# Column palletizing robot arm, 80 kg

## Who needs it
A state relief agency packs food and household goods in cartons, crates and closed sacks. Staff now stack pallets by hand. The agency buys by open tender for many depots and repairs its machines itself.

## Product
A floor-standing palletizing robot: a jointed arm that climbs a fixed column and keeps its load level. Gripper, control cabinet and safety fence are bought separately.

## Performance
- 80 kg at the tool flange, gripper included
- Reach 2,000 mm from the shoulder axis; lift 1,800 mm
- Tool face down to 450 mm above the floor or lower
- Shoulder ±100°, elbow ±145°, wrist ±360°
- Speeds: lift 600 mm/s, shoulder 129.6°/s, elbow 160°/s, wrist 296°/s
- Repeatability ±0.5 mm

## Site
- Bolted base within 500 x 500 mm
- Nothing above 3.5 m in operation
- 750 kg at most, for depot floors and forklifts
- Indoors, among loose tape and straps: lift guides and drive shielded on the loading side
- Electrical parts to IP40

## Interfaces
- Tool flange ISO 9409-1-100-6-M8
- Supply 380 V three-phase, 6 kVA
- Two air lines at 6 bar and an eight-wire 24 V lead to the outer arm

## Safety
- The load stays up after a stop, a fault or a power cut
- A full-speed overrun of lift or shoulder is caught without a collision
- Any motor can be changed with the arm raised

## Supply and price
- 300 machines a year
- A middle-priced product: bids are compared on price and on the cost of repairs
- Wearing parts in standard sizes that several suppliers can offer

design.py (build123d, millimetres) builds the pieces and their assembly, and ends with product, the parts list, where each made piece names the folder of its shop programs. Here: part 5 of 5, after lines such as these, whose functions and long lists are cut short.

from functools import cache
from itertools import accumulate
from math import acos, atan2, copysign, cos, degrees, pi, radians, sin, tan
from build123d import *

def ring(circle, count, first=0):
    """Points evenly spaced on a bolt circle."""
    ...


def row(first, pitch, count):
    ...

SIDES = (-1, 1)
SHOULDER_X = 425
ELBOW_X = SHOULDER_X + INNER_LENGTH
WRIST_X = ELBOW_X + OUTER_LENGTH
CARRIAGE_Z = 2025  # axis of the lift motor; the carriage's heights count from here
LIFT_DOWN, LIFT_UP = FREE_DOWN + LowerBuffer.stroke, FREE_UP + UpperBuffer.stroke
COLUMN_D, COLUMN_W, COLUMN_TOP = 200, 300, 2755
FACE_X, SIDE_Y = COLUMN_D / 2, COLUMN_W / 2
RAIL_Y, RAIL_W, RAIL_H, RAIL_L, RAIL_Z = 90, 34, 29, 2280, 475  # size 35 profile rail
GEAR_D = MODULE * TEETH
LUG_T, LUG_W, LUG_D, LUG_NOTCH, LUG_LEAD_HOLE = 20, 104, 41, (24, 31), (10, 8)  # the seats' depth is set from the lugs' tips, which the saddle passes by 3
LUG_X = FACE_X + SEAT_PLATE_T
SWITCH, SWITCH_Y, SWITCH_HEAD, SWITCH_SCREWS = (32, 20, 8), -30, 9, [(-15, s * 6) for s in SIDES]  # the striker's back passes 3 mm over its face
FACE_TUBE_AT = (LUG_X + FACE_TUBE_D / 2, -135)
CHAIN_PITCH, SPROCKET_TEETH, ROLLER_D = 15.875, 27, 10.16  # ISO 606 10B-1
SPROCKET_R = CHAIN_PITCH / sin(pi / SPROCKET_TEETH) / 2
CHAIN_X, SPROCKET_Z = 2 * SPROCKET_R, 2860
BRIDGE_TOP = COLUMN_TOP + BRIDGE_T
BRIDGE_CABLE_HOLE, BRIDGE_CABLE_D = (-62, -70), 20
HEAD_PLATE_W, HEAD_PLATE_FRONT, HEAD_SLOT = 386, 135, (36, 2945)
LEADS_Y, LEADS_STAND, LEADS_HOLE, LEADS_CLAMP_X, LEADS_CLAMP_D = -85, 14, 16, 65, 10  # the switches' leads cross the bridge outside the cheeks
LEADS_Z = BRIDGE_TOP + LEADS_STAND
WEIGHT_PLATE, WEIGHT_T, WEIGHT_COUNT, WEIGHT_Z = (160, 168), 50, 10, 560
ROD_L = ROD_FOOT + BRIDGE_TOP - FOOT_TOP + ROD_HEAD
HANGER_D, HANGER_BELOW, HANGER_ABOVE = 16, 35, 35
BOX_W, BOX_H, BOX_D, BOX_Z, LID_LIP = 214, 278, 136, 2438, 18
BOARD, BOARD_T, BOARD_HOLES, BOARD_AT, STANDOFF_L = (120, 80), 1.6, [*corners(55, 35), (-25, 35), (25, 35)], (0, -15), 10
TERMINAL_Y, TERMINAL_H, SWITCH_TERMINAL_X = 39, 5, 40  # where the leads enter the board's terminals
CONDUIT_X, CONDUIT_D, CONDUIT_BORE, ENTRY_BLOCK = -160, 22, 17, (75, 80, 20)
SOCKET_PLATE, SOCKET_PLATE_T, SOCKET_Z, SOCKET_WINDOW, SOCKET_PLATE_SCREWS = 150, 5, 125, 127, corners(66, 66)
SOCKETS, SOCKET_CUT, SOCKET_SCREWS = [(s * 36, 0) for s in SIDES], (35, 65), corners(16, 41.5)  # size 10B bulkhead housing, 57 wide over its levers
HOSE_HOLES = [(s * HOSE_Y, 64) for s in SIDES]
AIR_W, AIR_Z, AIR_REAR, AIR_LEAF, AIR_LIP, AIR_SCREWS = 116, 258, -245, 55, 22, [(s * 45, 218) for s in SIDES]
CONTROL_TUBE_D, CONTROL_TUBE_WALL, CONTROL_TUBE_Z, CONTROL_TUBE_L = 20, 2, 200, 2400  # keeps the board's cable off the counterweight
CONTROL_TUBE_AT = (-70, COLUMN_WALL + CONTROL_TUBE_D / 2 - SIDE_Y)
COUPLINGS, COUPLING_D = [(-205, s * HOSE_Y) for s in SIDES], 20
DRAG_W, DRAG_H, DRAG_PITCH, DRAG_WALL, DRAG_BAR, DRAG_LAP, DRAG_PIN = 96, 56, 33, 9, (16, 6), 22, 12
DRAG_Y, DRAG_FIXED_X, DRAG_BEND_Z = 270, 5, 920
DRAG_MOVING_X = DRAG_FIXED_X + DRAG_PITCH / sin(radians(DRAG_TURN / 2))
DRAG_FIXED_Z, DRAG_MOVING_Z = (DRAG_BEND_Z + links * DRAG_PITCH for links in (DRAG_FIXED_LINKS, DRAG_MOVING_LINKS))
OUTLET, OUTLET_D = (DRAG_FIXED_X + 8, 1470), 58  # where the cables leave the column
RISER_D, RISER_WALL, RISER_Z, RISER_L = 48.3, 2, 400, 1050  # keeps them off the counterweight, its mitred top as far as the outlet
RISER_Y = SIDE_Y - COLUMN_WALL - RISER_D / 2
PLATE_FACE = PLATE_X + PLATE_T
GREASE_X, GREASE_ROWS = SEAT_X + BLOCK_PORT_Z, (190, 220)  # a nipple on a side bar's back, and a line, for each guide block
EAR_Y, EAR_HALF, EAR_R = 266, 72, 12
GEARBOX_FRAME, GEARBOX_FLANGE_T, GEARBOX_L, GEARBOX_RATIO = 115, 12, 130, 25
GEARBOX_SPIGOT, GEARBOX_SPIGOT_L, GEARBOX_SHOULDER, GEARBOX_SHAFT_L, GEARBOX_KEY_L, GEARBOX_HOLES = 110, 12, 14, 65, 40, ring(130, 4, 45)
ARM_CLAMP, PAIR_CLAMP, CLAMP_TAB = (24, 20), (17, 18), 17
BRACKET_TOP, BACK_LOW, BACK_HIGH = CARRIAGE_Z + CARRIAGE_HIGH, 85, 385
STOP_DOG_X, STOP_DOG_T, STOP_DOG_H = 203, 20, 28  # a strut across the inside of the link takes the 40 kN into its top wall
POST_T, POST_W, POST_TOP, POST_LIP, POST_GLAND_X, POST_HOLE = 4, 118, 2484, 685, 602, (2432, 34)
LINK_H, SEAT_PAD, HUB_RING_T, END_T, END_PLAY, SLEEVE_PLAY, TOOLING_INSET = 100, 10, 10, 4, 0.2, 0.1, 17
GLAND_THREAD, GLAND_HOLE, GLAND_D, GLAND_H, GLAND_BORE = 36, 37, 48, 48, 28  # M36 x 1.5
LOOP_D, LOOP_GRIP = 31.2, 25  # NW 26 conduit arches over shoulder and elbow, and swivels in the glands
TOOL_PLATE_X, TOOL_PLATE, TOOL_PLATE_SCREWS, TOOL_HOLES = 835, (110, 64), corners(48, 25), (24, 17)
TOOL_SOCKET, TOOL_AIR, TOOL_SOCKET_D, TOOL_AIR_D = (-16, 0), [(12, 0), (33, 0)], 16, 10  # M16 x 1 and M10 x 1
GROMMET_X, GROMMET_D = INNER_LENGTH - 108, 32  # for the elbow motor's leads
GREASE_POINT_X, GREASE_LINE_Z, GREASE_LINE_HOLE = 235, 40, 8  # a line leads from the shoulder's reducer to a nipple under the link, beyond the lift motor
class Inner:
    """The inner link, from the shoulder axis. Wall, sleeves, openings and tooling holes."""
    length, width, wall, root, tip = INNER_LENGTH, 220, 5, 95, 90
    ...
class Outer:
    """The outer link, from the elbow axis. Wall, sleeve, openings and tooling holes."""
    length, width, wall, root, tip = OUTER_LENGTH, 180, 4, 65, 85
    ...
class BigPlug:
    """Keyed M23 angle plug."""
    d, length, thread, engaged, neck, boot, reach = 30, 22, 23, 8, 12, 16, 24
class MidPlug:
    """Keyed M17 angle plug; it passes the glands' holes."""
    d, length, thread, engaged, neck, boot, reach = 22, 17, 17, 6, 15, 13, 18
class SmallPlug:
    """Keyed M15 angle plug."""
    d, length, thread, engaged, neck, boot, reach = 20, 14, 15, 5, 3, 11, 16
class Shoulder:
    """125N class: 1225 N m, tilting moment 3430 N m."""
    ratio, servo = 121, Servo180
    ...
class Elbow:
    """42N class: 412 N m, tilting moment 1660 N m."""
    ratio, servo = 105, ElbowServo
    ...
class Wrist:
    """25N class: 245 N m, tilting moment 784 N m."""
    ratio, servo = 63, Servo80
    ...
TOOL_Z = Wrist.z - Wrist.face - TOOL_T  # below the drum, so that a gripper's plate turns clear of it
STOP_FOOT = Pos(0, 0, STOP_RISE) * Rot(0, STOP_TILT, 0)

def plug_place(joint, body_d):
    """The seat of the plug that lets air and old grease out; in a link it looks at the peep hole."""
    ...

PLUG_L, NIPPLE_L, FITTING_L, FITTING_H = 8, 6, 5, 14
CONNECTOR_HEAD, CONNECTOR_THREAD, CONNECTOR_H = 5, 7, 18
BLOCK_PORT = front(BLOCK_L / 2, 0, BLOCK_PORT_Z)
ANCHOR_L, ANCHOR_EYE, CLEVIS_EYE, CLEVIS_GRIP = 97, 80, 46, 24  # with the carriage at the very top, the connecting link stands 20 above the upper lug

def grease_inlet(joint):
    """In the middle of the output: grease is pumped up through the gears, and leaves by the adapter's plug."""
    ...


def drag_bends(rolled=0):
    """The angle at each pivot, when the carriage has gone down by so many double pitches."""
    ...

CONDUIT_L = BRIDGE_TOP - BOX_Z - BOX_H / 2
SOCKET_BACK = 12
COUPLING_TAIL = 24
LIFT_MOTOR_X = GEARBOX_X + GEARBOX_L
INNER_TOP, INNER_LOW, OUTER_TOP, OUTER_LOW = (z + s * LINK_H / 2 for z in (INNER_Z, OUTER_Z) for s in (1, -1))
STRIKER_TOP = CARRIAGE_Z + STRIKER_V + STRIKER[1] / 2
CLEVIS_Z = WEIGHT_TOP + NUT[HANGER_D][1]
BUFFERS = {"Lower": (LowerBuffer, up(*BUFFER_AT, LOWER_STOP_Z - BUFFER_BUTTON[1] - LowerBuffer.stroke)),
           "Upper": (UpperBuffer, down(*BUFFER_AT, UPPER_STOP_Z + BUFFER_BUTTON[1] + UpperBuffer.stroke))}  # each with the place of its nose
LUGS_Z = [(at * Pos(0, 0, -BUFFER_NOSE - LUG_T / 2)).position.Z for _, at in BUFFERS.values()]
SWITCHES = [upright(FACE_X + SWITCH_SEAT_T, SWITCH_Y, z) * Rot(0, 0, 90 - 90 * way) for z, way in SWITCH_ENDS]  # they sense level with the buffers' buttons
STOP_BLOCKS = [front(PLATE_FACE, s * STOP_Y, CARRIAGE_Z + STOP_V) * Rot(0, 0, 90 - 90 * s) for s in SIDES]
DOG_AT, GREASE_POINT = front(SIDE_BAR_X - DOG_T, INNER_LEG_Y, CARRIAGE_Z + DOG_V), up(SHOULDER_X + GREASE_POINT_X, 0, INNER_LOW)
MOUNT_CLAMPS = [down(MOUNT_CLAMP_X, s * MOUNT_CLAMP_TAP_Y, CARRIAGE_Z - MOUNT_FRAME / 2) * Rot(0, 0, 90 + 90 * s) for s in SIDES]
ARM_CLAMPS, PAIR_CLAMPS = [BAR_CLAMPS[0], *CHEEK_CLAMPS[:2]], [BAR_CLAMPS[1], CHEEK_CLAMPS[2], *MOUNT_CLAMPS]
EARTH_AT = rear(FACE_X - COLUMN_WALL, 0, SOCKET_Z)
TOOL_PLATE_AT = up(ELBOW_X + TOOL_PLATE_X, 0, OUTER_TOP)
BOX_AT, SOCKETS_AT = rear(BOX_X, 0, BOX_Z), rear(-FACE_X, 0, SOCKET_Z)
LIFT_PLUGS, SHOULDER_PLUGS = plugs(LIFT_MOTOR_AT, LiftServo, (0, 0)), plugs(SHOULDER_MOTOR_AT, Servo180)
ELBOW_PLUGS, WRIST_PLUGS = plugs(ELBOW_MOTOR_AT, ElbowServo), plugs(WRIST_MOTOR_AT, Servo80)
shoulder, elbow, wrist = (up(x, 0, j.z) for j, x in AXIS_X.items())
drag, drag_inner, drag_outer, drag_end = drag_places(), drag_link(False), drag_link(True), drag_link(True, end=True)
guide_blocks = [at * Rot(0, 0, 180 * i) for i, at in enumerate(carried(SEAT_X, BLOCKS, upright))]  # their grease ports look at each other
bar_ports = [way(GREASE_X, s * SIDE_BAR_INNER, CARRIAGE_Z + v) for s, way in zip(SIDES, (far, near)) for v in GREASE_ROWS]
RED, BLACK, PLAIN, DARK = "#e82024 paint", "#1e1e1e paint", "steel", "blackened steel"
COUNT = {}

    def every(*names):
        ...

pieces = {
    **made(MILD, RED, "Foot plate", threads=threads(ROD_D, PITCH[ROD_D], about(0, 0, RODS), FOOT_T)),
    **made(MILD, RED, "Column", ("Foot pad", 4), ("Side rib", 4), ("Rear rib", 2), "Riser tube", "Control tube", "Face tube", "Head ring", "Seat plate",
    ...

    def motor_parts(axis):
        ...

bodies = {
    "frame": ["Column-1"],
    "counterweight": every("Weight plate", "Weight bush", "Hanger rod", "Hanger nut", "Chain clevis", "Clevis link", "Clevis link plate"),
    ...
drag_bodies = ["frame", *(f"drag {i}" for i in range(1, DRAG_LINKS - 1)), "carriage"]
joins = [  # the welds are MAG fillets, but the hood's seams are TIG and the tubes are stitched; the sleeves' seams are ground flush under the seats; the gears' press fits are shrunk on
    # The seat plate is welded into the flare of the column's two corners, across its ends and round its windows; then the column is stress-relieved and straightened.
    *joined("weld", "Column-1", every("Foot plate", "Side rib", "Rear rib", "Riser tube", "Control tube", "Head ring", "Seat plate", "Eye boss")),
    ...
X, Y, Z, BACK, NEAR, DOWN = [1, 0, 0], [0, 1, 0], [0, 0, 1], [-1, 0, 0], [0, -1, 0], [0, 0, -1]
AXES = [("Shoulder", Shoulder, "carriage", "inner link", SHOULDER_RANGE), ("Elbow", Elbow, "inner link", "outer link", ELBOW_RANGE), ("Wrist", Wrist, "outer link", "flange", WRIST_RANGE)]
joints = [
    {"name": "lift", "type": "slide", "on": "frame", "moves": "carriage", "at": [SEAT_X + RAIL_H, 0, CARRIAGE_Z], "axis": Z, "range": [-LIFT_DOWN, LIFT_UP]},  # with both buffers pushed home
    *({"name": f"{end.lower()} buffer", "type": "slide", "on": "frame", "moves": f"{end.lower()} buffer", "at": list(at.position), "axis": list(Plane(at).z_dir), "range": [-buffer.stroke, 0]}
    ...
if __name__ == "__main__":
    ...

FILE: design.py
    couples = [
        {"follows": "pinion", "drive": "lift", "ratio": degrees(2 / GEAR_D), "between": ["Pinion-1", "Rack-1"]},
        {"follows": "idler", "drive": "pinion", "ratio": -1, "between": ["Idler gear-1", "Transfer gear-1"]},
        {"follows": "drive gear", "drive": "idler", "ratio": -1, "between": ["Drive gear-1", "Idler gear-1"]},
        {"follows": "lift rotor", "drive": "drive gear", "ratio": GEARBOX_RATIO, "between": ["Gearbox input-1", "Gearbox output-1"], "unit": True},
        *({"follows": f"{axis.lower()} rotor", "drive": axis.lower(), "ratio": joint.ratio, "between": [f"{axis} input gear-1", f"{axis} reducer output-1"], "unit": True} for axis, joint, *_ in AXES),
        {"follows": "counterweight", "drive": "lift", "ratio": -1, "cable": True},  # the roller chain
        {"follows": "sprocket", "drive": "lift", "ratio": -360 / (CHAIN_PITCH * SPROCKET_TEETH), "cable": True},
    ]

    # ------------------------------------------------------------ order of assembly
    def put(copies, way=None, travel=0):
        copies = [c for n in ([copies] if isinstance(copies, str) else copies) for c in (every(n) if n in COUNT else [n])]
        return {"put": copies, **({"from": way, "travel": travel} if way else {})}

    def each(copies, way, travel):
        return [put(c, way, travel) for c in put(copies)["put"]]

    def pair(name, ways, travel):
        """The copies of a piece that come from opposite sides."""
        copies = every(name)
        return [put(copies[:len(copies) // 2], ways[0], travel), put(copies[len(copies) // 2:], ways[1], travel)]

    def group(name, steps, way, travel):
        return [{"group": name, "steps": steps}, put(f"@{name}", way, travel)]

    def locked(name, way, travel):
        return [put(f"{name} lock washer", way, travel), put(f"{name} screw", way, travel)]

    def bearing(name, i=1):
        return [f"{name} bearing inner-{i}", f"{name} bearing outer-{i}"]

    def link_steps(link):
        sleeves, dog = [f"{link} sleeve", *["Inner tip sleeve"] * (link == "Inner")], [put("Stop dog", BACK, Inner.root + STOP_DOG_X + STOP_DOG_T)] * (link == "Inner")
        return [put(f"{link} tube"), *dog, put(sleeves, Z, 120), put(f"{link} root seat", Z, 30), put(f"{link} tip seat", DOWN, 30), *pair(f"{link} end", (BACK, X), 20)]

    def gland_steps(name, link):
        """The lock nuts go in through the nearest window."""
        shifts = [min((x - gland_x for x in link.diamonds), key=abs) for gland_x in link.glands]
        paths = [[[0, 0, link.wall + 3 - LINK_H / 2], [shift, 0, 0], [0, -link.width, 0]] for shift in shifts]
        return [put(f"{name} gland washer", Z, 10), put(f"{name} gland", Z, 25), *({"put": [copy], "path": path} for copy, path in zip(every(f"{name} gland nut"), paths))]

    def chain_end(name):
        """From in front and above, and then from each side."""
        return [{"put": every(piece), "path": [[0, aside, 0], [0, 0, 60], [150, 0, 0]]} for piece, aside in ((name, -22), (f"{name} plate", 10))]

    def reducer_steps(axis):
        return [put([f"{axis} reducer case", f"{axis} reducer output"]), {"put": every(f"{axis} O-ring"), "in_place": "opened"}]  # stretched over the spigot into its groove

    def adapter_steps(axis, joint):
        way = list(Plane(plug_place(joint, 0)).z_dir)
        return [put(f"{axis} adapter"), put(f"{axis} seal", Z, 30), put(f"{axis} grease plug", way, 20)]

    def motor_steps(axis):
        motor = [put(motor_parts(axis) + [f"{axis} rotor"]), put(f"{axis} input gear", DOWN, 90), put(f"{axis} draw screw", DOWN, 110)]
        return [*group(f"{axis.lower()} motor", motor, Z, 180), put(f"{axis} motor screw", Z, 320), put(f"{axis} plug", BACK, 15)]

    order = [
        put("Column"), put("Riser tube", DOWN, RISER_Z + RISER_L), put("Control tube", DOWN, CONTROL_TUBE_Z + CONTROL_TUBE_L), put("Foot plate", DOWN, 30), put("Foot pad", DOWN, 20),
        *pair("Side rib", (Y, NEAR), 80), put("Rear rib", BACK, 110), put("Head ring", Z, 30),
        put("Seat plate", X, 30), put(["Stop lug", "Face tube"], X, 70), *pair("Eye boss", (NEAR, Y), 30), *pair("Eye bolt", (NEAR, Y), 50),
        put(["Lower buffer", "Lower buffer rod"], DOWN, 120), put("Buffer ring-1", DOWN, 100), put("Overtravel switch", X, 20), put("Switch screw", X, 25),
        put("Rail", X, 70), put("Rail screw", X, 50), put(every("Guide block")[::2], Z, 720), put(every("Guide block")[1::2], Z, 460),
        put(every("Block fitting")[::2], Z, 15), put(every("Block fitting")[1::2], DOWN, 15), put(["Rack", "Top rack"], X, 50), put("Rack screw", X, 50),
        put("Guide rod", Z, ROD_L + 20), put("Weight rest", Z, ROD_L),
        # The chain is linked to the weight outside the column, and lowers it over the rods onto its rests.
        *group("counterweight", [put("Weight plate-1"), put(every("Weight bush")[:2], Z, 40), *each(every("Weight plate")[1:-1], Z, 60),
                                 put(every("Weight bush")[2:], Z, 40), put(every("Weight plate")[-1], Z, 60), put("Hanger rod", Z, 600),
                                 put("Hanger nut-1", Z, 50), *each(every("Hanger nut")[1:], DOWN, 50), put("Chain clevis", Z, 30), *chain_end("Clevis link")], Z, ROD_L + HANGER_BELOW - WEIGHT_Z + 40),
        *group("head", [put("Head bridge"), put(["Sprocket cheek", "Slide cheek"], Z, 30),
                        *group("sprocket", [put("Sprocket"), put(bearing("Sprocket"), NEAR, 20), put("Sprocket spacer-1", Y, 30), put(bearing("Sprocket", 2), Y, 20)], Z, 190),
                        put("Sprocket spacer-2", Z, 130), put("Sprocket axle", NEAR, 80), put("Axle washer", Y, 10), put("Axle screw", Y, 35), put("Bridge grommet", Z, 20)], Z, 70),
        put("Bridge screw", Z, 40), put("Rod washer", Z, 50), put(every("Rod nut")[:2], Z, 50), put(every("Rod nut")[2:], Z, 40), put("Lead clamp", Z, 15), put("Lead clamp screw", Z, 20),
        *group("saddle", [put("Saddle plate"), put(["Long side bar", "Short side bar", "Striker"], BACK, 60), put("Saddle screw", X, 40),
                          put("Guide nipple", BACK, 15), *pair("Bar fitting", (Y, NEAR), 15), put("Parking dog", BACK, 15), put("Dog washer", BACK, 10), put("Dog screw", BACK, 25),
                          *group("anchor", [put("Chain anchor"), put("Anchor nut-1", DOWN, 110)], Z, 190), *each(every("Anchor nut")[1:], DOWN, 30)], X, 70),
        # The saddle is hoisted to the very top, where the link stands clear above the lug; the chain is laid over the sprocket, linked on, and drawn taut by the anchor's nuts.
        put("Block screw", X, 40), *chain_end("Anchor link"), put(["Upper buffer", "Upper buffer rod"], Z, 100), put("Buffer ring-2", Z, 100),
        # The saddle is winched down to working height, and the parking dog turned round into the rack. It locks the carriage through all the steps up to the lift motor.
        put("Cover bar-1", Z, 30), put(every("Bar screw")[:2], Z, 40),
        *group("head plate", [put("Head plate"), put("Head cap nut", DOWN, 10), put("Head grommet", X, 15)], Z, 230), *locked("Head plate", X, 20), put("Front cover", X, 60),
        *group("head cap", [put("Head cap"), put("Cover bar-2", DOWN, 30), put(every("Bar screw")[2:], Z, 40), put("Bar nut", DOWN, 15)], Z, 50),
        put("Head cap screw", Z, 20), *locked("Cover", X, 20),
        {"group": "lift drive", "steps": [
            put("Front plate"), put(["Housing dowel", "Housing diamond pin"], BACK, 20), put(["Bracket dowel", "Bracket diamond pin"], X, 20),
            put("Grease nipple", DOWN, 15), put("Gear grease plug", Y, 20),
            put("Cover slider", BACK, 20), put("Slider screw", X, 40), put("Stop block", X, 20), put("Stop block screw", BACK, 45),
            *group("idler", [put("Idler gear"), put(bearing("Idler"), BACK, 20)], BACK, 30), put("Idler pin", BACK, 35), put("Idler washer", X, 10), put("Idler screw", X, 35),
            put("Bearing cap", X, 20), put("Cap screw", X, 30),
            *group("pinion", [put("Pinion shaft"), put("Key-2", NEAR, 15), put("Transfer gear", X, 55), put(bearing("Pinion", 2), X, 20),
                              *group("gear lid", [put("Gear lid"), put("Gear seal", BACK, 10)], BACK, 100),
                              put("Key-1", NEAR, 15), put("Pinion", BACK, 55), put(bearing("Pinion"), BACK, 20),
                              put("Pinion housing", BACK, 100), put("Rack nipple", Y, 15), put("Pinion guard", NEAR, 40), put("Guard screw", X, 50)], BACK, 60),
            put("Gear lid screw", BACK, 15), put("Housing screw", X, 55)]},
        {"put": ["@lift drive"], "path": [[0, 45, 0], [150, 0, 0]]},
        put("Side screw", X, 55), put("Side dowel", X, 60),
        *group("bracket", [put("Bracket back"), put("Bracket base", X, 30), put("Bracket gusset", DOWN, 130), *pair("Bracket cheek", (NEAR, Y), 30), put("Bracket wall", X, 30)], X, 30),
        put("Bracket screw", X, 60), *(put(copy, list(Plane(at * STOP_FOOT).z_dir), 20) for copy, at in zip(every("Shoulder stop"), STOP_BLOCKS)),
        *group("shoulder reducer", reducer_steps("Shoulder"), Z, 130), *group("shoulder adapter", adapter_steps("Shoulder", Shoulder), Z, 60), put("Shoulder case screw", Z, 140),
        put("Motor plate", Z, 50), put("Motor plate screw", Z, 70), *motor_steps("Shoulder"),
        {"group": "inner link", "steps": [*link_steps("Inner"), put("Shoulder dowel", Z, 30), *gland_steps("Inner", Inner), put("Elbow grommet", Z, 15),
                                          put("Grease connector", DOWN, 25), put("Shoulder grease nipple", DOWN, 15)]},
        {"put": ["@inner link"], "path": [[0, 0, -12], [400, 0, 0]]},
        put("Inner hub ring", DOWN, 110), put("Shoulder hub screw", DOWN, 150), put("Shoulder grease fitting", DOWN, 120),
        *group("gearbox", [put(["Gearbox case", "Gearbox output", "Gearbox input"]), put("Drive gear", BACK, 60), put("Gear set screw-1", Y, 15), put("Gear set screw-2", Z, 15),
                           put("Gearbox mount", BACK, 75), put("Gearbox screw", BACK, 65),
                           *({"put": [copy], "path": [[12, 0, 0], [0, y, v]]} for copy, (y, v) in zip(every("Gearbox nut"), GEARBOX_HOLES))], X, 40),
        put("Mount screw", X, 190),
        # With the motor and its brake on, the parking dog is turned back. It is set again before motor or gearbox come off.
        put(motor_parts("Lift") + ["Lift rotor"], X, 70), put("Lift motor screw", X, 250), put("Lift plug", NEAR, 15),
        *group("elbow adapter", adapter_steps("Elbow", Elbow), Z, 110), *group("elbow reducer", reducer_steps("Elbow"), DOWN, 30), put("Elbow case screw", DOWN, 60), *motor_steps("Elbow"),
        *group("outer link", [*link_steps("Outer"), put("Elbow dowel", Z, 20), *gland_steps("Outer", Outer),
                              *group("tool plate", [put("Tool plate"), put(["Tool socket", "Air fitting"], Z, 15), put(["Tool socket nut", "Air fitting nut"], DOWN, 15)], Z, 15),
                              *locked("Tool plate", Z, 15)], DOWN, 70),
        put("Outer hub ring", DOWN, 110), put("Elbow hub screw", DOWN, 140), put("Elbow grease nipple", DOWN, 120),
        *group("wrist adapter", adapter_steps("Wrist", Wrist), Z, 110), *group("wrist reducer", reducer_steps("Wrist"), DOWN, 30), put("Wrist drum", DOWN, 70), put("Wrist case screw", DOWN, 90),
        *group("tool flange", [put("Tool flange"), put("Wrist dowel", Z, 20)], DOWN, 40), put("Flange screw", DOWN, 40), put("Wrist grease nipple", DOWN, 30), *motor_steps("Wrist"),
        *group("cable post", [put("Cable post"), put("Post gland washer", Z, 10), put("Post gland", Z, 25), put("Post gland nut", DOWN, 15), put("Post grommet", X, 15)], X, 30), *locked("Post", X, 25),
        put(["Cable clamp", *every("Pair clamp")[:2]], Y, 30), put(every("Pair clamp")[2:], DOWN, 30), *pair("Clamp screw", (Y, DOWN), 20), put("Cheek clamp screw", Y, 20),
        put("Chain carrier", X, 30), *locked("Carrier", X, 20),
        put("Outlet grommet", Y, 15), put("Chain duct", Y, 20), *locked("Duct", Y, 20), put(["Drag end link", "Drag inner link", "Drag outer link"], DOWN, 200), put("Fixed end screw", BACK, 20), put("Moving end screw", X, 20),
        put("Earth lug", BACK, COLUMN_D + 20), put("Earth screw", BACK, COLUMN_D + 20),
        *group("socket plate", [put("Socket plate"), put(["Power socket", "Signal socket"], BACK, 25), put("Socket screw", BACK, 35)], BACK, 30), put("Socket plate screw", BACK, 20), put("Hose grommet", BACK, 25),
        put("Air bracket", BACK, 30), *locked("Air bracket", BACK, 20), put("Air coupling", Z, 35), put("Coupling nut", DOWN, 30),
        put("Box rail", BACK, 30), put("Box rail screw", BACK, 30), put("Hood stay", BACK, 30), *locked("Stay", BACK, 20),
        *group("junction box", [put("Junction box"), put("Standoff", X, 15), put("Column board", BACK, 140), put("Board screw", BACK, 140)], BACK, 30), *locked("Box", BACK, 150),
        put("Entry block", BACK, 110), put("Conduit", Z, CONDUIT_L + 20), put("Conduit nut", DOWN, 15),
        *group("box lid", [put("Box lid"), put("Vent mat", X, 25)], BACK, 30), *pair("Lid screw", (NEAR, Y), 15),
        *group("hood", [put("Hood"), *pair("Hood side", (NEAR, Y), 15)], Z, 200), *locked("Hood", Z, 15),
    ]

    # ------------------------------------------------------------ cables and hoses
    def run(body, radius, *points):
        """Stations along straight lines with rounded corners."""
        points = [Vector(p) for p in points]
        ways = [(b - a).normalized() for a, b in zip(points, points[1:])]
        stations = [(body, points[0], ways[0])]
        for corner, a, b in zip(points[1:], ways, ways[1:]):
            reach = radius * tan(radians(a.get_angle(b)) / 2)
            stations += [(body, corner - a * reach, a), (body, corner + b * reach, b)]
        return [*stations, (body, points[-1], ways[-1])]

    def arch(bodies, x0, x1, z):
        """A half circle from x0 up and over to x1, with one station for each of the bodies."""
        r, turns = (x1 - x0) / 2, row(0, pi / (len(bodies) - 1), len(bodies))
        return [(body, Vector(x0 + r - r * cos(a), 0, z + r * sin(a)), Vector(sin(a), 0, cos(a))) for body, a in zip(bodies, turns)]

    def beside(stations, offset):
        """The way of one line in a bundle: its offset at the start is carried round each bend."""
        offset, last, line = Vector(offset), stations[0][2], []
        for body, point, way in stations:
            offset, last = offset - (last + way) * (offset.dot(way) / (1 + last.dot(way))), way
            line.append((body, point + offset, way))
        return line

    def boot(plug_at, plug, out=0):
        """Where a lead enters a motor's plug, or a point out in front of it."""
        return (plug_at * Pos(plug.reach + out, 0, plug.length / 2)).position

    def pin(socket, across, height):
        """A contact at the back of a base socket."""
        return [("frame", (SOCKETS_AT * Pos(SOCKETS[socket][0] + across, SOCKETS[socket][1] + height, SOCKET_PLATE_T - SOCKET_BACK)).position, Vector(X))]

    def terminal(x):
        """Down the conduit to the board's terminal strip."""
        entry = (BOX_AT * Pos(BOARD_AT[0] + x, BOARD_AT[1] + TERMINAL_Y, STANDOFF_L + BOARD_T + TERMINAL_H)).position
        lane = x / 6.5
        return [(CONDUIT_X, -lane, HOOD_LANE_Z), (CONDUIT_X, -lane, BOX_Z + BOX_H / 2 - 30), entry + (0, 0, 30), entry]

    def cable(d, finish, *ways):
        return {"d": d, "finish": finish, "through": [[body, list(point), list(way)] for stations in ways for body, point, way in stations]}

    def ring_at(clamp, size):
        return (clamp * Pos(0, CLAMP_TAB, size[1])).position

    TRUNK_R, ARM_R, GATHER, TRUNK_Y, HOOD_LANE_Z, OUTLET_Z = 46, 36, (-45, 120), DRAG_Y + 14, BRIDGE_TOP + 36, OUTLET[1] + 8
    GLAND_1, GLAND_2, GLAND_3 = *(SHOULDER_X + x for x in Inner.glands), ELBOW_X + Outer.glands[0]
    INNER_LANE, OUTER_LANE = INNER_LOW + 20, OUTER_LOW + 19
    POST_MOUTH, INNER_MOUTH, OUTER_MOUTH = (z + GLAND_H for z in (POST_TOP, INNER_TOP, OUTER_TOP))
    # Each moving loop is a free-standing arch of wire-reinforced conduit, long enough for its joint's whole range and high enough to clear the motor.
    shoulder_loop = [*run("carriage", 0, (POST_GLAND_X, 0, POST_MOUTH - LOOP_GRIP), (POST_GLAND_X, 0, POST_MOUTH)),
                     *arch(["carriage", "inner link", "inner link"], POST_GLAND_X - 15, GLAND_1 + 75, POST_MOUTH + 100),
                     *run("inner link", 0, (GLAND_1, 0, INNER_MOUTH), (GLAND_1, 0, INNER_MOUTH - LOOP_GRIP))]
    elbow_loop = [*run("inner link", 0, (GLAND_2, 0, INNER_MOUTH - LOOP_GRIP), (GLAND_2, 0, INNER_MOUTH)),
                  *arch(["inner link"] * 2 + ["outer link"] * 2, GLAND_2, GLAND_3, INNER_MOUTH + 60),
                  *run("outer link", 0, (GLAND_3, 0, OUTER_MOUTH), (GLAND_3, 0, OUTER_MOUTH - LOOP_GRIP))]
    trunk = [
        *run("frame", TRUNK_R, (GATHER[0], 70, GATHER[1]), (GATHER[0], RISER_Y, GATHER[1]), (GATHER[0], RISER_Y, 220), (OUTLET[0], RISER_Y, RISER_Z - 30),
             (OUTLET[0], RISER_Y, OUTLET_Z), (DRAG_FIXED_X, TRUNK_Y, OUTLET_Z), (DRAG_FIXED_X, TRUNK_Y, DRAG_FIXED_Z)),
        *((body, (at * Pos(DRAG_PITCH / 2, DRAG_Y - TRUNK_Y, 0)).position, Plane(at).x_dir) for body, at in list(zip(drag_bodies, drag))[2:-1:2]),
        ("carriage", Vector(DRAG_MOVING_X, TRUNK_Y, DRAG_MOVING_Z), Vector(Z))]
    # On the carriage the lines lean back out of the link's sweep, climb the short side bar, and go forward along the far cheek.
    (ARM_X, ARM_Y, _), (_, CHEEK_LANE_Y, CHEEK_LANE_Z) = (ring_at(at, ARM_CLAMP) for at in ARM_CLAMPS[:2])
    LEAN_Z, CLIMB_Z, ARM_LANE_Y = CARRIAGE_Z + EAR_HALF + 6, CARRIAGE_Z + 170, TRUNK_Y + 7
    to_inner_link = [
        *beside(trunk, (0, 0, ARM_LANE_Y - TRUNK_Y)),
        *run("carriage", ARM_R, (DRAG_MOVING_X, ARM_LANE_Y, DRAG_MOVING_Z + 40), (DRAG_MOVING_X, ARM_LANE_Y, CARRIAGE_Z + 5), (ARM_X, ARM_LANE_Y, LEAN_Z), (ARM_X, ARM_Y, CLIMB_Z),
             (ARM_X, ARM_Y, CHEEK_LANE_Z), (PLATE_FACE + 45, ARM_Y, CHEEK_LANE_Z), (PLATE_FACE + 135, CHEEK_LANE_Y, CHEEK_LANE_Z), (POST_GLAND_X, CHEEK_LANE_Y, CHEEK_LANE_Z),
             (POST_GLAND_X, 0, CHEEK_LANE_Z), (POST_GLAND_X, 0, POST_TOP - 30)),
        *shoulder_loop, *run("inner link", ARM_R, (GLAND_1, 0, INNER_TOP - 20), (GLAND_1, 0, INNER_LANE), (GLAND_2 - 110, 0, INNER_LANE))]
    to_outer_link = [
        *to_inner_link, *run("inner link", ARM_R, (GLAND_2 - 60, 0, INNER_LANE), (GLAND_2, 0, INNER_LANE), (GLAND_2, 0, INNER_TOP - 20)),
        *elbow_loop, *run("outer link", ARM_R, (GLAND_3, 0, OUTER_TOP - 20), (GLAND_3, 0, OUTER_LANE), (ELBOW_X + TOOL_PLATE_X - 160, 0, OUTER_LANE))]
    ELBOW_ENCODER, WRIST_POWER, WRIST_ENCODER, TOOL_LEAD, *HOSES = ((v, 0, u) for u, v in ring(17, 6))  # round the elbow's power lead
    PAIR, PAIR_R, PAIR_Y = [(0, -3, 0), (0, 5.5, 0)], 37, TRUNK_Y - 8  # a motor's power lead and encoder lead, side by side
    LIFT_LINES = [beside(trunk, at) for at in ((-6, 0, -12.5), (-14, 0, -4))]
    LIFT_LOOP_R, LIFT_LOOP_TURN, LIFT_LOOP_SPAN = 44, 135, 102  # on the carriage the lift motor's leads bend at four diameters of the thicker one

    def to_lift(i):
        """In a loop out of the drag chain's end, below the bearing cap, and then under the carrier and the gearbox."""
        (x, _, low), start, end = ring_at(MOUNT_CLAMPS[0], PAIR_CLAMP), LIFT_LINES[i][-1][1], boot(LIFT_PLUGS[i], BigPlug)
        first, aside = boot(LIFT_PLUGS[0], BigPlug), PAIR[i][1]
        x, lane = x + aside, first.Y - 18 + aside
        across = Vector(x - start.X, -LIFT_LOOP_SPAN).normalized()
        *loop, (_, top, way) = [("carriage", start + (across * (1 - cos(a)) + Vector(Z) * sin(a)) * LIFT_LOOP_R, across * sin(a) + Vector(Z) * cos(a))
                                for a in (radians(LIFT_LOOP_TURN * k / 3) for k in (1, 2, 3))]
        foot = top + way * ((low - top.Z) / way.Z)
        return [*LIFT_LINES[i], *loop, *run("carriage", LIFT_LOOP_R, top, foot, (x, lane, low), (LIFT_MOTOR_X, lane, low)),
                *run("carriage", LIFT_LOOP_R, (first.X - 60, end.Y, low), (end.X, end.Y, low), end)]

    def to_shoulder(i, radius):
        """Beside the arm's bundle as far as the cheek, and up from there."""
        (x, y, _), (_, lane_y, lane_z) = (ring_at(at, PAIR_CLAMP) for at in PAIR_CLAMPS[:2])
        rise, end, before = boot(SHOULDER_PLUGS[0], BigPlug).X + 4, boot(SHOULDER_PLUGS[i], BigPlug), boot(SHOULDER_PLUGS[i], BigPlug, 60)
        both = run("carriage", PAIR_R, (DRAG_MOVING_X - 14, PAIR_Y, DRAG_MOVING_Z + 28), (x, PAIR_Y, LEAN_Z + 5), (x, y, CLIMB_Z), (x, y, lane_z),
                   (PLATE_FACE + 18, y, lane_z), (PLATE_FACE + 26, lane_y, lane_z), (rise, lane_y, lane_z), (rise, lane_y, BRACKET_TOP - 20))
        return [*beside(both, PAIR[i]), *run("carriage", radius, (rise, lane_y, BRACKET_TOP + 20), (rise, lane_y, before.Z - 40), before, end)]

    def to_tool(x, radius):
        end = (TOOL_PLATE_AT * Pos(x, 0, -6)).position
        return run("outer link", radius, (end.X - 60, 0, OUTER_LANE), (end.X, 0, OUTER_LANE), end)

    def from_coupling(i):
        (x, y), z = COUPLINGS[i], SOCKET_Z + HOSE_HOLES[i][1]
        return run("frame", 24, (x, y, AIR_Z - COUPLING_TAIL), (x, y, z), (24 - FACE_X, y, z))

    def from_switch(i):
        """Through the hole in the lug beside it."""
        start, way = (SWITCHES[i] * Pos(SWITCH_HEAD - SWITCH[0], 0, SWITCH[2] / 2)).position, SIDES[i]
        return [start, start + (0, 0, 6 * way), (LUG_LEAD_X, SWITCH_Y, LUGS_Z[i] - way * (LUG_T / 2 + 4))]

    def over_bridge(side):
        """Through the head plate's grommet and the clamp, well outside the chain and its sprocket."""
        y = LEADS_Y + side * 2.5
        return [(HEAD_PLATE_FRONT - side * 5, y, LEADS_Z), (-80, y, LEADS_Z), (-115, y + 20, HOOD_LANE_Z), *terminal(side * SWITCH_TERMINAL_X)]

    def grease_line(port, guide):
        start, end = ((at * Pos(0, 0, FITTING_H)).position for at in (port, guide * BLOCK_PORT))
        return run("carriage", 20, start, (GREASE_X, end.Y, start.Z), end)

    POWER, SIGNAL, AIR = "black rubber", "black rubber", "black plastic"
    UP_GROMMET, WRIST_LANE_X = SHOULDER_X + GROMMET_X, boot(WRIST_PLUGS[0], SmallPlug).X - 10
    LUG_LEAD_X, UNDER_RAIL, EARTH_END = LUG_X + LUG_LEAD_HOLE[0], RAIL_Z - 20, (EARTH_AT * Pos(0, 16, 3)).position
    BRAKE_PAIR_ENDS = [pin(*contact)[0][1] for contact in ((1, -12, 22), (0, 12, -20))]
    # Supply, from the controller's cabinet, which holds the fuses, the four drives and the safety relay:
    #   power socket: drive outputs, 3 x 380 V from a 6 kVA supply: lift 6 A (14 peak), shoulder 9 A (23), elbow 6 A (12), wrist 2.5 A (7.5)
    #   power socket: 24 V to the arm's brakes, each switched by its drive: shoulder 1 A, elbow 0.8 A, wrist 0.5 A
    #   signal socket: the lift drive's brake output, 24 V 0.8 A, switched on the plus side and in series with a contact of the safety relay, to BRAKE_IN (J1.8) on the column board
    #   signal socket: 24 V 5 A, always on, to the column board's switches and relay coils (0.1 A) and the tool socket (1.5 A); 5 V 1 A from the drives to the encoders
    #   air at 6 bar through the two couplings; the valves belong to the gripper
    # Each motor has a power lead (4 cores and a brake pair; 1.5 mm2 at lift and shoulder, 0.75 at the elbow, 0.5 at the wrist) and a screened encoder lead.
    # A lead comes made up, with its plug and its crimped contacts. It is drawn in from the motor's end, and its contacts latch into the base socket.
    # Earth goes from the power socket to the column, and in each power lead to its motor, which earths its link through seats that are masked from the paint.
    # The cell on the column board backs up the encoders; its wire is bridged to their leads behind the signal socket, so the count outlasts unplugging.
    # The two overtravel switches hold two relays on the column board. Their contacts lie in series, in the drives' enable loop and in the lift brake's 24 V feed.
    # That feed runs from BRAKE_IN through a fuse and both contacts to BRAKE (J1.7), back down the board's cable, and by the link behind the sockets to the lift's brake pair.
    # The cabinet leaves that pair's contacts in the power plug unwired, so the brake has no other feed: it closes at servo-off, a drive fault, a stop or an overrun.
    # A bidirectional 33 V clamp across the brake lets its current die quickly, whichever contact opens.
    # A spring-return key switch in the cabinet bridges only the two relays' contacts, to drive off a switch at creep speed; the drive still commands the brake.
    # The stop buttons on cabinet and fence open the same loop through the safety relay: the torque goes off and the spring brakes close.
    cables = [
        *(cable(4, DARK, [("carriage", (CHAIN_X, y, STRIKER_TOP + ANCHOR_EYE + CHAIN_PITCH), Z)],
                [("frame", (SPROCKET_R * (1 + cos(a)), y, SPROCKET_Z + SPROCKET_R * sin(a)), (-sin(a), 0, cos(a))) for a in row(0, pi / 4, 5)],
                [("counterweight", (0, y, CLEVIS_Z + CLEVIS_EYE + CHAIN_PITCH), DOWN)]) for y in (-6.6, 6.6)),
        cable(4, "#7fb800 plastic", pin(0, 0, 29), run("frame", 15, (-60, 20, EARTH_END.Z + 25), (EARTH_END.X, 0, EARTH_END.Z + 25), EARTH_END)),  # earth, 4 mm2
        *(cable(LOOP_D, "black plastic", loop) for loop in (shoulder_loop, elbow_loop)),
        cable(11, POWER, pin(0, 0, -20), to_lift(0)),
        cable(6, SIGNAL, pin(1, -6, -22), to_lift(1)),
        cable(11, POWER, pin(0, 0, -6), beside(trunk, (6, 0, -12.5)), to_shoulder(0, 40)),
        cable(6, SIGNAL, pin(1, 6, -22), beside(trunk, (14, 0, -4)), to_shoulder(1, 24)),
        cable(9, POWER, pin(0, 0, 8), to_inner_link,
              run("inner link", 34, (GLAND_2 + 20, -6, INNER_LANE), (UP_GROMMET, -6, INNER_LANE), (UP_GROMMET, -6, INNER_TOP + 30), boot(ELBOW_PLUGS[0], MidPlug, 30), boot(ELBOW_PLUGS[0], MidPlug))),
        cable(6, SIGNAL, pin(1, -6, -8), beside(to_inner_link, ELBOW_ENCODER),
              run("inner link", 22, (GLAND_2 + 20, 7, INNER_LANE), (UP_GROMMET, 7, INNER_LANE), (UP_GROMMET, 7, INNER_TOP + 30), boot(ELBOW_PLUGS[1], MidPlug, 38), boot(ELBOW_PLUGS[1], MidPlug))),
        cable(7, POWER, pin(0, 0, 20), beside(to_outer_link, WRIST_POWER),
              run("outer link", 26, (WRIST_LANE_X - 110, 0, OUTER_LANE + 14), (WRIST_LANE_X, 0, OUTER_LANE + 14), (WRIST_LANE_X, 0, OUTER_TOP), boot(WRIST_PLUGS[0], SmallPlug, 12), boot(WRIST_PLUGS[0], SmallPlug))),
        cable(6, SIGNAL, pin(1, 6, -8), beside(to_outer_link, WRIST_ENCODER),
              run("outer link", 22, (WRIST_LANE_X - 110, 12, OUTER_LANE + 14), (WRIST_LANE_X, 12, OUTER_LANE + 14), (WRIST_LANE_X, 12, OUTER_TOP + 10), boot(WRIST_PLUGS[1], SmallPlug, 36), boot(WRIST_PLUGS[1], SmallPlug))),
        cable(5, SIGNAL, pin(1, -6, 8), beside(to_outer_link, TOOL_LEAD), to_tool(TOOL_SOCKET[0], 24)),
        *(cable(6, AIR, from_coupling(i), beside(to_outer_link, HOSES[i]), to_tool(TOOL_AIR[i][0], 24)) for i in range(2)),
        cable(5, SIGNAL, run("frame", 15, BRAKE_PAIR_ENDS[0], *(end + (18, 0, 0) for end in BRAKE_PAIR_ENDS), BRAKE_PAIR_ENDS[1])),  # the link, 2 x 0.5 mm2: the board's BRAKE and 0 V to the lift's brake pair
        cable(8, SIGNAL, pin(1, 0, 22),  # 8 x 0.5 mm2 to the column board: 24 V, two 0 V, the brake's feed and the enable loop up and back, and the encoders' back-up
              run("frame", 26, (CONTROL_TUBE_AT[0], -60, SOCKET_Z + 20), (*CONTROL_TUBE_AT, SOCKET_Z + 20), (*CONTROL_TUBE_AT, COLUMN_TOP - 130), (*BRIDGE_CABLE_HOLE, COLUMN_TOP - 40), (*BRIDGE_CABLE_HOLE, HOOD_LANE_Z), *terminal(0))),
        cable(4, SIGNAL, run("frame", 13, *from_switch(0), (LUG_LEAD_X, SWITCH_Y, UNDER_RAIL), (*FACE_TUBE_AT, UNDER_RAIL), (*FACE_TUBE_AT, LEADS_Z), *over_bridge(1))),
        cable(4, SIGNAL, run("frame", 13, *from_switch(1), (LUG_LEAD_X, SWITCH_Y, LUGS_Z[1] + LUG_T), (HEAD_PLATE_FRONT + 5, SWITCH_Y, LEADS_Z), *over_bridge(-1))),
        *(cable(4, AIR, grease_line(port, at)) for port, at in zip(bar_ports, guide_blocks)),
        cable(4, AIR, run("inner link", 16, (shoulder * grease_inlet(Shoulder) * Pos(0, 0, FITTING_H)).position,  # the shoulder's grease line
                          *((x, 0, INNER_LOW + GREASE_LINE_Z) for x in (SHOULDER_X, GREASE_POINT.position.X)), GREASE_POINT.position + (0, 0, CONNECTOR_H))),
    ]

    # ------------------------------------------------------------ one palletizing cycle
    def moved(start, end, seconds):
        """From pose to pose (double pitches down, shoulder, elbow, wrist). The drag chain rolls on by one link a step."""
        count = abs(end[0] - start[0]) or 1
        clock = [seconds * acos(1 - 2 * k / count) / pi for k in range(count + 1)]
        for k in range(1, count + 1):
            rolled, *turns = (a + (b - a) * k / count for a, b in zip(start, end))
            pivots = {body: now - drawn for body, drawn, now in list(zip(drag_bodies, drag_bends(), drag_bends(round(rolled))))[2:-3]}
            yield {"move": {"lift": -2 * DRAG_PITCH * rolled, **dict(zip(("shoulder", "elbow", "wrist"), turns)), **pivots}, "seconds": clock[k] - clock[k - 1], "steady": count > 1}

    HOME, PICK, RAISED, OVER, PLACE = (0, 0, 0, 0), (10, -65, 75, -10), (7, -65, 75, -10), (7, 70, -95, 205), (9, 70, -95, 205)
    show = [step for leg in ((HOME, PICK, 1.8), (PICK, RAISED, 0.55), (RAISED, OVER, 1.8), (OVER, PLACE, 0.4), (PLACE, HOME, 1.6)) for step in moved(*leg)]

    product = {
        "name": "Column palletizing robot, four axes, 80 kg",
        "yearly": 300,
        "pieces": pieces,
        "bodies": bodies,
        "joins": joins,
        "joints": joints,
        "stops": [{"joint": "lift", "at": at, "between": ["Striker-1", f"{end} buffer rod-1"]} for end, at in zip(BUFFERS, (-LIFT_DOWN, LIFT_UP))],
        "followers": [{"joint": f"{end.lower()} buffer", "between": [f"{end} buffer rod-1", "Striker-1"], "toward": 1} for end in BUFFERS],
        "couples": couples,
        "loops": [{"between": drag_bodies[-2:], "at": list(drag[-1].position), "axis": Y}],  # the drag chain's last pivot
        "drives": [  # motor torque x ratio x efficiency (0.9 at the lift, 0.8 in the cycloidal reducers), or the reducer's own rating where that is less; peaks at the drives' current limits
            {"joint": "lift", "by": ["Lift stator-1", "Lift rotor-1"], "rated": 2850, "peak": 6500, "speed": 600, "brake": True},
            {"joint": "shoulder", "by": ["Shoulder stator-1", "Shoulder rotor-1"], "rated": 920, "peak": 2300, "speed": 129.6, "brake": True},
            {"joint": "elbow", "by": ["Elbow stator-1", "Elbow rotor-1"], "rated": 412, "peak": 1029, "speed": 160, "brake": True},
            {"joint": "wrist", "by": ["Wrist stator-1", "Wrist rotor-1"], "rated": 120, "peak": 360, "speed": 296, "brake": True}],
        "tools": [{"on": "Tool flange-1", "at": [WRIST_X, 0, TOOL_Z], "payload_kg": 80}],
        "carries": [{"on": ["Tool flange-1"], "newtons": 785}],
        "cables": cables,
        "order": order,
        "show": show,
        "stands": False,
        "mounted": every("Foot pad"),
        "spec": {"grams": 732000, "volts": 380, "watts": 6000, "ip": 40, "mates": [["Tool flange-1", "PCD 100"]]},  # the watts are the supply's 6 kVA
    }
